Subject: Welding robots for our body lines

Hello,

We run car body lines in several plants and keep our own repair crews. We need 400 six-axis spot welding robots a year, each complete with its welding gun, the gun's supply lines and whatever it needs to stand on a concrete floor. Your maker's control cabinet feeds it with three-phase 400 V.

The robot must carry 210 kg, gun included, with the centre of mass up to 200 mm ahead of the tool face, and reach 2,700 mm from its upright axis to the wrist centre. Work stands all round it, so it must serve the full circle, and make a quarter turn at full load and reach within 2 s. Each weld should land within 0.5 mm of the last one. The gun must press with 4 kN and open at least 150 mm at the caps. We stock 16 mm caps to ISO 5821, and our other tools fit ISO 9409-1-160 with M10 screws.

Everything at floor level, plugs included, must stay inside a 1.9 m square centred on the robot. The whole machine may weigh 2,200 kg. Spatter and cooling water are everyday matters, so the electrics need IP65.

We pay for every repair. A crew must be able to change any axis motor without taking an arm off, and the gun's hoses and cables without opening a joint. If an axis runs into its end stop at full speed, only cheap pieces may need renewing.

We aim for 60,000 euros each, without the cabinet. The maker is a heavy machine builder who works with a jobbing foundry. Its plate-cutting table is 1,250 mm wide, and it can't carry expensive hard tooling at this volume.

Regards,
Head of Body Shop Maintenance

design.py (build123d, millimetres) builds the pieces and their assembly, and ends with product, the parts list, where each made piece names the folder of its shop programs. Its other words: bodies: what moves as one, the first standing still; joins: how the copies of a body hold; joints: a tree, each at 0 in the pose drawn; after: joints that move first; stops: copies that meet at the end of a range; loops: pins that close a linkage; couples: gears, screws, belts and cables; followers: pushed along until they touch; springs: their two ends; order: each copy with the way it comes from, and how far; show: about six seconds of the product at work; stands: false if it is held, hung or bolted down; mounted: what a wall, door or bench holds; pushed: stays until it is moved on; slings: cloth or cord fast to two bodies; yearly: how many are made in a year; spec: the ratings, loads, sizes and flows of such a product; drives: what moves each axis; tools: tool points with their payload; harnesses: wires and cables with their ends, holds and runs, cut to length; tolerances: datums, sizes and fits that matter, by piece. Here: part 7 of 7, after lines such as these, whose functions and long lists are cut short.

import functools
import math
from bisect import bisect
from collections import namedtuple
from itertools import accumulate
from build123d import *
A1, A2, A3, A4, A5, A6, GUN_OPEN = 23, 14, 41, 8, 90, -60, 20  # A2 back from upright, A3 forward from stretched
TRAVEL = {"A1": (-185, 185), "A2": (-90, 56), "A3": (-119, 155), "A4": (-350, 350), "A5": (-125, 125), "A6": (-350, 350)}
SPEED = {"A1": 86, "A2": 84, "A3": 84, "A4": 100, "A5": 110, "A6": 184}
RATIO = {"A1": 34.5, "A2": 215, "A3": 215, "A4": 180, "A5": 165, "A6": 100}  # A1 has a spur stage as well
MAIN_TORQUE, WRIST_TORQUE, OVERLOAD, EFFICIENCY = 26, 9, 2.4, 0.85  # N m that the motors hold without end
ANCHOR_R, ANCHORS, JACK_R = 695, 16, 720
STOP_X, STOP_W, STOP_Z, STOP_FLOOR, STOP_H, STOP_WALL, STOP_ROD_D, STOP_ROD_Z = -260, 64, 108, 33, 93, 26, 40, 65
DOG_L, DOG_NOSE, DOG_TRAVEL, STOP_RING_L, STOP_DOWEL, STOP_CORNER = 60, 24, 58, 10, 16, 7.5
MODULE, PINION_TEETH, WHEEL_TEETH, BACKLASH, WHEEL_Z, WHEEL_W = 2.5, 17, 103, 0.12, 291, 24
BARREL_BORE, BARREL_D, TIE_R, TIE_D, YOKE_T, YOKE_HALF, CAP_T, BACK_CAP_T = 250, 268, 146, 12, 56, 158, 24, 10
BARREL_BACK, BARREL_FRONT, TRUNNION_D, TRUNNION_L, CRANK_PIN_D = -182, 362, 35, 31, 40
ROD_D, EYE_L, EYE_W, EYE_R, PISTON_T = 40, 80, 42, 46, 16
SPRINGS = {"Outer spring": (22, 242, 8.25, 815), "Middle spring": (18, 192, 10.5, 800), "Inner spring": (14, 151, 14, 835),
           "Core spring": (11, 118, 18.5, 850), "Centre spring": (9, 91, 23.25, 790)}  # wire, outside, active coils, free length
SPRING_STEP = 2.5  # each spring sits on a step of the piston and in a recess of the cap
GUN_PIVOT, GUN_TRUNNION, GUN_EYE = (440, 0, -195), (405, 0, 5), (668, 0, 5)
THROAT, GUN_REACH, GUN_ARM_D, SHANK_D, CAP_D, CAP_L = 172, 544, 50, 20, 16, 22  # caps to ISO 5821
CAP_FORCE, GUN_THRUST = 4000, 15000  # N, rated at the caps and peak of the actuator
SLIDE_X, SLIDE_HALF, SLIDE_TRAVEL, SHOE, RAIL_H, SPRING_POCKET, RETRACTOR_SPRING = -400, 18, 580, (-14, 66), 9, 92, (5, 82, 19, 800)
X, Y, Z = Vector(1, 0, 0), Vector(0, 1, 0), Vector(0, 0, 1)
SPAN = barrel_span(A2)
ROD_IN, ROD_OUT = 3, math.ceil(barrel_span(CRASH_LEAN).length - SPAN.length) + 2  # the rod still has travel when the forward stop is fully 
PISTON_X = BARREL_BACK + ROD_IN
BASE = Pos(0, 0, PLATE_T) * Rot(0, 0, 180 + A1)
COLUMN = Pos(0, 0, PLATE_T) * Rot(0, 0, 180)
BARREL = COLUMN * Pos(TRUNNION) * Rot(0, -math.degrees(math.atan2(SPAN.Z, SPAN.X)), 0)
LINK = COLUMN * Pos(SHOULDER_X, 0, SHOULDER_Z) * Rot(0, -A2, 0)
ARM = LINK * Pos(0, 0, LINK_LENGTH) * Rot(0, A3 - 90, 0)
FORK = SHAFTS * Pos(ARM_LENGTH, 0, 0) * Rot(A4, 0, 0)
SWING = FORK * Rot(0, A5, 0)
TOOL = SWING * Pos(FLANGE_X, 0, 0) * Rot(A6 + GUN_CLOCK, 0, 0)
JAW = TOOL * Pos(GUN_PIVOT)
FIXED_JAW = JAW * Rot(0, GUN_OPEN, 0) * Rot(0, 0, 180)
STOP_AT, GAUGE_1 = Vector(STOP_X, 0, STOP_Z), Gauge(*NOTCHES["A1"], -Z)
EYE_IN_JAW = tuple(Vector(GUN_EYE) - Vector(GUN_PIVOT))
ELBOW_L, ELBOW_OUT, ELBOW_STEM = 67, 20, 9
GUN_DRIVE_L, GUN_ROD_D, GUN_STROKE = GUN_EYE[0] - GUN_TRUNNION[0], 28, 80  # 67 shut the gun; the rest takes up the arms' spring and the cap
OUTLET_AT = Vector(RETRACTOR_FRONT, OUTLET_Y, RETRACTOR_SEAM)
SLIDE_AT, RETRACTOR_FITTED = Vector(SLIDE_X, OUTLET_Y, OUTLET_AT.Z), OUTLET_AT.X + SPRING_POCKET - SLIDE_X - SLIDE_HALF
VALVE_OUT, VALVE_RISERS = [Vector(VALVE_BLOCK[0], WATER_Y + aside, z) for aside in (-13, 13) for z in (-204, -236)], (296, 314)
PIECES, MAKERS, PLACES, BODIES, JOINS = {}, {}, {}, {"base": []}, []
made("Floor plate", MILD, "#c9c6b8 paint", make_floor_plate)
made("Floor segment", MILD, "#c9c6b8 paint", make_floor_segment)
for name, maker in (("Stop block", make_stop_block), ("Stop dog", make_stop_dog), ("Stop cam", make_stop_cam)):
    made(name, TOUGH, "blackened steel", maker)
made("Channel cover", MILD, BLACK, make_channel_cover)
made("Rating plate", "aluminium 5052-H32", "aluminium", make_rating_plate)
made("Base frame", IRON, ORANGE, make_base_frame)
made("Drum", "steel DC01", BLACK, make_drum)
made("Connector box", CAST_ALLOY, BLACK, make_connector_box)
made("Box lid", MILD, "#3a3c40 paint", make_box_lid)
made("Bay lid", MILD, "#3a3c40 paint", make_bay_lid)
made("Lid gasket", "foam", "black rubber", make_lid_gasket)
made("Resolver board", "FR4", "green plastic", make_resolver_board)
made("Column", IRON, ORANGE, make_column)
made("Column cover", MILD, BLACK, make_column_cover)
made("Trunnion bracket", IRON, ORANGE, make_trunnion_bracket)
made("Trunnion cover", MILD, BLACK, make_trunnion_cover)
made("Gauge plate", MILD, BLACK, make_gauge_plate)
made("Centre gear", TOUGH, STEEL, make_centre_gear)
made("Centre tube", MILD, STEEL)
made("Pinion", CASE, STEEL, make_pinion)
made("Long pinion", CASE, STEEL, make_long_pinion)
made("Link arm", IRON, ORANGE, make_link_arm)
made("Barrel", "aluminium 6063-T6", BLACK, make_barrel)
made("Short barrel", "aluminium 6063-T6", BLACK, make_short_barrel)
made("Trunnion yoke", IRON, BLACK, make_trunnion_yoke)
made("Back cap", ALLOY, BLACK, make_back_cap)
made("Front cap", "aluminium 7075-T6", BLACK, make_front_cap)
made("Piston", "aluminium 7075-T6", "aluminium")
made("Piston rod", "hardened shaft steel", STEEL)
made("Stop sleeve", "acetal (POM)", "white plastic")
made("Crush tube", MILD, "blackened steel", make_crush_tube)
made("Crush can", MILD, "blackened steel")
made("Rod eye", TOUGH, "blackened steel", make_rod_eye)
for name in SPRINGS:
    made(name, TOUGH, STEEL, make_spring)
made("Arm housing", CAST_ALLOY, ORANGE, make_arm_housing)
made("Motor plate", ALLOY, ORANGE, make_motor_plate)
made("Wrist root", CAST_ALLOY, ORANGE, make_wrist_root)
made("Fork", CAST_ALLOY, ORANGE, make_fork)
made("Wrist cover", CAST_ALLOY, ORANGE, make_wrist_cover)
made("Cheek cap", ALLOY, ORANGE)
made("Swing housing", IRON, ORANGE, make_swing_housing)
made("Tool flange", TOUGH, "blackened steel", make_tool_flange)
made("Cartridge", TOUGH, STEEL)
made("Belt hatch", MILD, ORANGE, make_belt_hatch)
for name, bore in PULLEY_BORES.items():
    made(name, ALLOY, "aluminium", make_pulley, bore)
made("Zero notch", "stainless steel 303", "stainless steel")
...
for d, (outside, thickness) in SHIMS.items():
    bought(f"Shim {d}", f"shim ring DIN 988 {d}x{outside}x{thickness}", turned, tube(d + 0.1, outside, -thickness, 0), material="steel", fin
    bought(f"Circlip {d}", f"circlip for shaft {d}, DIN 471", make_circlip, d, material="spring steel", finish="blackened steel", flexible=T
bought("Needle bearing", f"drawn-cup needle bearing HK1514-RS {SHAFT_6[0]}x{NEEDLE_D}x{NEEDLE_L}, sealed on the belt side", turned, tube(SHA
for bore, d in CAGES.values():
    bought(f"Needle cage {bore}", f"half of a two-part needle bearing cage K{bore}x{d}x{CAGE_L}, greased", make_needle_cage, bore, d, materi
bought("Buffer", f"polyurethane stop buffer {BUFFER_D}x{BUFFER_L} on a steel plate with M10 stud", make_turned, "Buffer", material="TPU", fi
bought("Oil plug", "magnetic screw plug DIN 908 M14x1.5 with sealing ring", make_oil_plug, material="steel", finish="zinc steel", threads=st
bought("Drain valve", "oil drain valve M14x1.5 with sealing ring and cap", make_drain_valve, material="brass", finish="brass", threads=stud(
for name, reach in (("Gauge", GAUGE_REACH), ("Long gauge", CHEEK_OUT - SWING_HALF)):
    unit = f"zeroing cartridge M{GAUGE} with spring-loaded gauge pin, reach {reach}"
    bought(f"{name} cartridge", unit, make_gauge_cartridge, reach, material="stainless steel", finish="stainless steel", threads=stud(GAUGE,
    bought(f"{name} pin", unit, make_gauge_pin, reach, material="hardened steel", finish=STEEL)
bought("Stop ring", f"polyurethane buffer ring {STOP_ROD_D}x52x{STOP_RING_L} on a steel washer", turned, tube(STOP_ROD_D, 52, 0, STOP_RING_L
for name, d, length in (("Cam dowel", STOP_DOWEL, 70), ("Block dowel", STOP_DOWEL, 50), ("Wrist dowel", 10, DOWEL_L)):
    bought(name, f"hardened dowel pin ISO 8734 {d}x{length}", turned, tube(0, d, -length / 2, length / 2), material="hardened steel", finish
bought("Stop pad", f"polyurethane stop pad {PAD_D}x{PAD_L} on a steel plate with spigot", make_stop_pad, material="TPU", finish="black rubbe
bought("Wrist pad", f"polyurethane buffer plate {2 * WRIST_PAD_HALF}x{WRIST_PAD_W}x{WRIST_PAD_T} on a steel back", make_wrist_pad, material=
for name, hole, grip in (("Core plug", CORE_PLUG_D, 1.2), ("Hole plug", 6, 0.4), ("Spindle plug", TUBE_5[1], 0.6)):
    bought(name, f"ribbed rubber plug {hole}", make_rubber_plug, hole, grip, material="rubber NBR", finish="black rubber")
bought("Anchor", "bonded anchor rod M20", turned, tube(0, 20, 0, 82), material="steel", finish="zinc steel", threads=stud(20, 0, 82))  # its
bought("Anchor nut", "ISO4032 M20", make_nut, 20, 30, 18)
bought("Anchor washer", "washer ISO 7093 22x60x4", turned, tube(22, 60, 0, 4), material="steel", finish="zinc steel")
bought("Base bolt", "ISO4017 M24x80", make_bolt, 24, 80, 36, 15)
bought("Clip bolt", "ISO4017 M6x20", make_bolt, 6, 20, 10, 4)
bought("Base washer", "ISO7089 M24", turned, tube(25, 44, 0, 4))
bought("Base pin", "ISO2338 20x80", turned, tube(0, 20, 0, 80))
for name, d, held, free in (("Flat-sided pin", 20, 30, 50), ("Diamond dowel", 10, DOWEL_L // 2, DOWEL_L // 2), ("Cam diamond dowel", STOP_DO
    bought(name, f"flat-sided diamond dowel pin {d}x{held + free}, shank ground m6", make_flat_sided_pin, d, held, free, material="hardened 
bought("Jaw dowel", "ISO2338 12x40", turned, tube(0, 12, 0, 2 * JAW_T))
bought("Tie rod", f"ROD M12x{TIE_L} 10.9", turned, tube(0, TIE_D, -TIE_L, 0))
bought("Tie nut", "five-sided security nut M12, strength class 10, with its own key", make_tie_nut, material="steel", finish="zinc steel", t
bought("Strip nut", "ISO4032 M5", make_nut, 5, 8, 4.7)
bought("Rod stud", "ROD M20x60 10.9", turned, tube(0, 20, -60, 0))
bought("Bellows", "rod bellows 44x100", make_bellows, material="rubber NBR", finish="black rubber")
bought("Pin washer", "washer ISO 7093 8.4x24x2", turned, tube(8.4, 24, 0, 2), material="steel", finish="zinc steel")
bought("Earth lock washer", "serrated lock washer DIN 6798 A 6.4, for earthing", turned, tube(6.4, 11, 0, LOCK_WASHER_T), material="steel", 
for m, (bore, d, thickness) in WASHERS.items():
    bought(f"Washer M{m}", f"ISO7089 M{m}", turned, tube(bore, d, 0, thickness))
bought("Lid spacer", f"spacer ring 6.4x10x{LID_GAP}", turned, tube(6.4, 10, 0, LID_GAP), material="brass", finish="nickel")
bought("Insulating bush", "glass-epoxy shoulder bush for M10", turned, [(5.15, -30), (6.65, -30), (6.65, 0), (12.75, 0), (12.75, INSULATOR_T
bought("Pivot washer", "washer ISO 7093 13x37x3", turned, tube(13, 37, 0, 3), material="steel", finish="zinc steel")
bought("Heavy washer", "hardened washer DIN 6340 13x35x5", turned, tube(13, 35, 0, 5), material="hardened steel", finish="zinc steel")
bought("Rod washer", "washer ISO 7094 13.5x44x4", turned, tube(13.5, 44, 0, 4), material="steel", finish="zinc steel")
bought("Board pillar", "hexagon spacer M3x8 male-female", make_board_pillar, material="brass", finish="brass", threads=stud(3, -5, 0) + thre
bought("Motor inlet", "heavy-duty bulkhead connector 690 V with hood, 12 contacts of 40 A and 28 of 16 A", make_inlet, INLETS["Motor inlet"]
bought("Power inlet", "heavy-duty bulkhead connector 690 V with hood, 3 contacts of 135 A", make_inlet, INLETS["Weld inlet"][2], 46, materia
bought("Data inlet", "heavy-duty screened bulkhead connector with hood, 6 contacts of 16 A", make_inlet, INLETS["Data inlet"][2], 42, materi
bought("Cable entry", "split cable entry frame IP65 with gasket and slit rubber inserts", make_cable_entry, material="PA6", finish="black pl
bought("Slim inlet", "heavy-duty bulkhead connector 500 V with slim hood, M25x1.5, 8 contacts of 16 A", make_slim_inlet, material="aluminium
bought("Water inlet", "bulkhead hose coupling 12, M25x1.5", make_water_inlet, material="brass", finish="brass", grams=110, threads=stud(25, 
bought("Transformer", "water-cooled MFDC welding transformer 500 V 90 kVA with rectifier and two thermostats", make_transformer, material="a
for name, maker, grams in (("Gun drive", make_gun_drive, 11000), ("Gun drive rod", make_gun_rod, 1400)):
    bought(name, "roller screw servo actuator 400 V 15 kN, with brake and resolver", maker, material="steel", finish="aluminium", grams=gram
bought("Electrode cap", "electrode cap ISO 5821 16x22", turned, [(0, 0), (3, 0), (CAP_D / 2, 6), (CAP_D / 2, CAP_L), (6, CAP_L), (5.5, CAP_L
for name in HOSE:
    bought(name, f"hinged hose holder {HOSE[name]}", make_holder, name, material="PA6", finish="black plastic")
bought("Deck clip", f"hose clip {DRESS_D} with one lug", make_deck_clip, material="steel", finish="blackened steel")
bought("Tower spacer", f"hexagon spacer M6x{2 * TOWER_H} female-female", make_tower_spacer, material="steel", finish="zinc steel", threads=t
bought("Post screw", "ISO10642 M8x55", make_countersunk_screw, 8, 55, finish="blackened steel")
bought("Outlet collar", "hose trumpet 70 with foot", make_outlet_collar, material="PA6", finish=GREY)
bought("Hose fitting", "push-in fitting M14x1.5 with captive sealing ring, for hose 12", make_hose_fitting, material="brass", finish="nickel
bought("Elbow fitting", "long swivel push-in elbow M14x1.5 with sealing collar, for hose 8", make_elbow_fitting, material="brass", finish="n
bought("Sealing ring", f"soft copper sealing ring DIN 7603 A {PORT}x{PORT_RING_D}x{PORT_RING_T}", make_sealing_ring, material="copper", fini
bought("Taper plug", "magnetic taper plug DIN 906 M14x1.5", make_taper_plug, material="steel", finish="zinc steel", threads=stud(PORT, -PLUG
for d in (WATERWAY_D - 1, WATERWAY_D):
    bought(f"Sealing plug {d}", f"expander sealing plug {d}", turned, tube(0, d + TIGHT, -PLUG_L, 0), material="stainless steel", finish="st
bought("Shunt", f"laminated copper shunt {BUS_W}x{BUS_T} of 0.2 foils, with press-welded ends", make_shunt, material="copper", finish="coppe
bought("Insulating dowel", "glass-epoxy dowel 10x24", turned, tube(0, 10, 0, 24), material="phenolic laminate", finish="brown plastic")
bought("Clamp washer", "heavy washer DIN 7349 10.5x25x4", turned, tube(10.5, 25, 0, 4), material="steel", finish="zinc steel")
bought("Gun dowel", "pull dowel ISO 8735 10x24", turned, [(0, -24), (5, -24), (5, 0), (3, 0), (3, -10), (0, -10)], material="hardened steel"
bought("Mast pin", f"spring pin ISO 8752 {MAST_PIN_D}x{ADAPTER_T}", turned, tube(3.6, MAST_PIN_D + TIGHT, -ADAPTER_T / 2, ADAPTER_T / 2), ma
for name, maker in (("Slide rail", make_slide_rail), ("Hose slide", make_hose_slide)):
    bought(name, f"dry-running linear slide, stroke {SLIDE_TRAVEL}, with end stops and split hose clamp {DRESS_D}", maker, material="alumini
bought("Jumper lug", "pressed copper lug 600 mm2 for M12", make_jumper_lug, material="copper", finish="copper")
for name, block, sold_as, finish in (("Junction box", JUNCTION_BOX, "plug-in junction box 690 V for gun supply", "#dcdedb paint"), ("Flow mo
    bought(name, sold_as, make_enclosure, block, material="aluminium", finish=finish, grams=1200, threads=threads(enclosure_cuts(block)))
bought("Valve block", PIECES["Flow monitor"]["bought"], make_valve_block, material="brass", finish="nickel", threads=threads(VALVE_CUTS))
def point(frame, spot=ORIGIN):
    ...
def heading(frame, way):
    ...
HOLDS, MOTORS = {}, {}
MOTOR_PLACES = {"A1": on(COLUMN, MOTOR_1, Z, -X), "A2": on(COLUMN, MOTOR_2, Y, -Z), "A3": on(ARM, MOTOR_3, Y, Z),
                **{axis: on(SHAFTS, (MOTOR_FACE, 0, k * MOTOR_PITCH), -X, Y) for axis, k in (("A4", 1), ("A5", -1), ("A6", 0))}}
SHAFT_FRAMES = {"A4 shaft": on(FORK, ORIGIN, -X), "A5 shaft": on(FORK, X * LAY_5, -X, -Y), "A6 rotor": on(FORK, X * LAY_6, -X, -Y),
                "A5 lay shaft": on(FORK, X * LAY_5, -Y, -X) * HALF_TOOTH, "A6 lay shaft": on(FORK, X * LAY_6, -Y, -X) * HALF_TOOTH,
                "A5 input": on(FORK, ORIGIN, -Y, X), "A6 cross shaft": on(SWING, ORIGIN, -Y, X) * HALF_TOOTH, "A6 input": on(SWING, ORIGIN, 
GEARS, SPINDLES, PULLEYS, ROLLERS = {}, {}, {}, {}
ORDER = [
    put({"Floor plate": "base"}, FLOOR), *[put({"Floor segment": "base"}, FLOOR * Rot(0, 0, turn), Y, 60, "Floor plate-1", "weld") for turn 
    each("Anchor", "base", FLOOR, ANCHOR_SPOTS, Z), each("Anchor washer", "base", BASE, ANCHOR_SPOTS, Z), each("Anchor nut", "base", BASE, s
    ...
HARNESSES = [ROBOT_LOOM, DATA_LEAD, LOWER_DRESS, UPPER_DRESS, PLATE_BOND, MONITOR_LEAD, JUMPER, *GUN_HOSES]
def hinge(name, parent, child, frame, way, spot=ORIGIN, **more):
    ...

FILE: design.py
def main_axis(name, parent, child, frame, way, posed):
    return hinge(name, parent, child, frame, way, range=[end - posed for end in TRAVEL[name]])


def geared(follower, axis, ratio, output="carrier"):
    return {"follows": follower, "drive": axis, "ratio": ratio, "between": [f"{axis} reducer input-1", f"{axis} reducer {output}-1"], "unit": True}


def bevels(follower, driver):
    return {"follows": follower, "drive": driver, "ratio": -1, "between": [GEARS[follower], GEARS[driver]]}


def belted(follower, driver, belt, wheel=None):
    return {"follows": follower, "drive": driver, "between": [wheel or PULLEYS[follower], PULLEYS[driver]], "belt": belt}


def drive(axis, torque, **more):
    rated = torque * RATIO[axis] * (WHEEL_TEETH / PINION_TEETH if axis == "A1" else 1) * EFFICIENCY
    return {"joint": axis, "by": MOTORS[axis], "rated": round(rated), "peak": round(rated * OVERLOAD), "speed": SPEED[axis], "brake": True, **more}


def water(piece, inlet, outlet, mouth):
    return {"of": "water", "bar": 6, "in": point(PLACES[piece][inlet], mouth), "out": point(PLACES[piece][outlet], mouth)}


def along_barrel(copy, fixed, moving):
    return {"copy": copy, "from": ["barrel", point(BARREL, X * fixed)], "to": ["rod", point(BARREL, X * moving)]}


SHAFT_HOMES = {"A4 shaft": "arm", "A5 shaft": "fork", "A6 rotor": "fork", "A5 lay shaft": "fork", "A6 lay shaft": "fork", "A5 input": "fork", "A6 cross shaft": "swing", "A6 input": "swing"}
SHUT_EYE = Vector(EYE_IN_JAW).rotate(Axis.Y, GUN_OPEN)
GUN_LEVER = SHUT_EYE.cross((SHUT_EYE + Vector(GUN_PIVOT) - Vector(GUN_TRUNNION)).normalized()).length
# Toward the ends of the wrist's ranges the hose has drawn its slide forward. The wrist folds right back only with the gun turned across, so that the hose mast passes beside the arm.
DRAWN_OUT = {"hose slide": SLIDE_TRAVEL}
WELD = [{"move": {"gun": GUN_OPEN}, "seconds": 0.4}, {"move": {"gun": 0}, "seconds": 0.4}]
product = {
    "name": "Six-axis spot welding robot",
    "yearly": 400,
    "pieces": PIECES,
    "bodies": BODIES,
    "joins": JOINS,
    # The ranges are the bare robot's. With this gun and dress pack the cell's program keeps the gun off the arm, and A4 and A6 short of winding up the hose
    # A1, A2, A3 and A5 meet buffers just past their ranges.
    "joints": [
        main_axis("A1", "base", "column", COLUMN, -Z, A1), main_axis("A2", "column", "link", LINK, -Y, A2), main_axis("A3", "link", "arm", ARM, Y, A3),
        {**main_axis("A4", "arm", "fork", FORK, X, A4), "after": DRAWN_OUT}, {**main_axis("A5", "fork", "swing", SWING, Y, A5), "after": {**DRAWN_OUT, "A6": 90}},
        {**main_axis("A6", "swing", "flange", TOOL, X, A6), "after": DRAWN_OUT},
        hinge("A1 wheel", "column", "A1 wheel", COLUMN, Z, Z * WHEEL_Z),
        *[hinge(f"{axis} rotor", "column" if axis in ("A1", "A2") else "arm", f"{axis} rotor", MOTOR_PLACES[axis], Z) for axis in ("A1", "A2", "A3", "A4", "A5")],
        *[hinge(body, home, body, SHAFT_FRAMES[body], Z) for body, home in SHAFT_HOMES.items()],
        *[hinge(body, "fork", body, place, Z) for body, place in ROLLERS.items()],
        hinge("barrel", "column", "barrel", BARREL, -Y),
        {**hinge("A1 dog", "base", "A1 dog", BASE, Y, STOP_AT + Z * STOP_ROD_Z, range=[-DOG_TRAVEL, DOG_TRAVEL]), "type": "slide"},
        {**hinge("hose slide", "arm", "hose slide", ARM, X, SLIDE_AT, range=[0, SLIDE_TRAVEL], holds_by="load"), "type": "slide"},
        {**hinge("rod", "barrel", "rod", BARREL, X, range=[-ROD_IN, ROD_OUT]), "type": "slide"},
        hinge("gun", "flange", "jaw", JAW, Y, range=[0, GUN_OPEN]), hinge("gun drive", "flange", "gun drive", TOOL, Y, GUN_TRUNNION),
        {**hinge("gun rod", "gun drive", "gun rod", TOOL, X, GUN_TRUNNION, range=[-1, GUN_STROKE]), "type": "slide"}],
    "loops": [{"between": ["rod", "link"], "at": point(BARREL, X * SPAN.length), "axis": heading(BARREL, Y)},
              {"between": ["gun rod", "jaw"], "at": point(TOOL, GUN_EYE), "axis": heading(TOOL, Y)}],
    "stops": [{"joint": "gun", "at": GUN_OPEN, "between": ["Electrode cap-2", "Electrode cap-1"]},
              *[{"joint": "A1 dog", "at": side * DOG_TRAVEL, "between": ["Stop dog-1", f"Stop ring-{k + 1}"]} for k, side in enumerate((-1, 1))]],
    "slings": [["Apron-1", "flange", "jaw"]],
    "followers": [{"joint": "A1 dog", "between": ["Stop dog-1", "Stop cam-1"], "pushed": True}],
    # Each wrist train is listed with the axes before it at rest; the controller cancels what A4 adds to A5 and A6, and A5 to A6
    "couples": [
        geared("A1 wheel", "A1", RATIO["A1"]), {"follows": "A1 rotor", "drive": "A1 wheel", "ratio": -WHEEL_TEETH / PINION_TEETH, "between": ["Pinion-1", "Centre gear-1"]},
        geared("A2 rotor", "A2", RATIO["A2"], "case"), geared("A3 rotor", "A3", -RATIO["A3"]),
        geared("A4 shaft", "A4", RATIO["A4"]), belted("A4 rotor", "A4 shaft", "Motor belt-1", "Small bore pulley-2"),
        geared("A5 input", "A5", RATIO["A5"]), belted("A5 lay shaft", "A5 input", "Long belt-1"), bevels("A5 shaft", "A5 lay shaft"), belted("A5 rotor", "A5 shaft", "Motor belt-2", "Small bore pulley-3"),
        geared("A6 input", "A6", -RATIO["A6"]), bevels("A6 cross shaft", "A6 input"), belted("A6 lay shaft", "A6 cross shaft", "Short belt-1"), bevels("A6 rotor", "A6 lay shaft")],
    "springs": [*[along_barrel(f"{name}-1", BARREL_FRONT + k * SPRING_STEP, PISTON_X + PISTON_T + k * SPRING_STEP) for k, name in enumerate(SPRINGS)],
                {"copy": "Retractor spring-1", "from": ["arm", point(ARM, OUTLET_AT + X * SPRING_POCKET)], "to": ["hose slide", point(ARM, SLIDE_AT + X * SLIDE_HALF)]},
                along_barrel("Bellows-1", BARREL_FRONT + CAP_T, SPAN.length - EYE_L)],
    # The motor of A6 turns with A4 as well as with A5
    "drives": [*[drive(axis, MAIN_TORQUE) for axis in ("A1", "A2", "A3")], drive("A4", WRIST_TORQUE), drive("A5", WRIST_TORQUE, **{"with": "A4"}), drive("A6", WRIST_TORQUE, **{"with": "A5"}),
               {"joint": "gun", "by": ["Gun drive-1", "Gun drive rod-1"], "rated": round(CAP_FORCE * GUN_REACH / 1000), "peak": round(GUN_THRUST * GUN_LEVER / 1000), "speed": 60, "brake": True}],
    "tools": [{"on": "Tool flange-1", "at": point(TOOL), "payload_kg": 210}],  # the gun is part of this payload, not added to it
    # These pairs are bolted up first, and their dowel holes are then reamed through both
    "tolerances": {"together": [["Base frame", "Stop block"], ["Jaw block", "Jaw plate"], ["Gun adapter", "Gun cheek"]]},
    "harnesses": HARNESSES,
    "order": ORDER,
    "show": [{"move": {"A1": 35, "A2": -45, "A3": 50, "A4": -A4, "A5": -70, "A6": 90}, "seconds": 1.5}, *WELD,
             {"move": {"A1": -45, "A2": -30, "A3": 55, "A4": 60, "A5": -45, "A6": -30, "hose slide": 120}, "seconds": 1.5}, *WELD,
             {"move": {joint: 0 for joint in (*TRAVEL, "hose slide")}, "seconds": 1.5}],
    "stands": False,
    "mounted": ["Floor plate-1", "Floor segment-1", "Floor segment-2", *[f"Anchor-{k + 1}" for k in range(ANCHORS)]],
    # IP65 holds for the electrics: motors, plugs and the dry room of the connector box. The drum and the box's wet bay drain.
    "spec": {"grams": 1837000, "volts": 400, "ip": 65, "mates": [["Tool flange-1", "PCD 160"]],
             "loads": [{"on": "Electrode cap-1", "newtons": CAP_FORCE, "way": heading(FIXED_JAW, X), "at": point(FIXED_JAW, Z * -GUN_REACH)}],
             "flows": [*[water("Hose fitting", k % 2, k + 2, Z * 18) for k in range(len(VALVE_OUT))], *[water("Elbow fitting", k, k + 1, (ELBOW_OUT - 4, 0, ELBOW_L)) for k in (0, 2)]]},
}
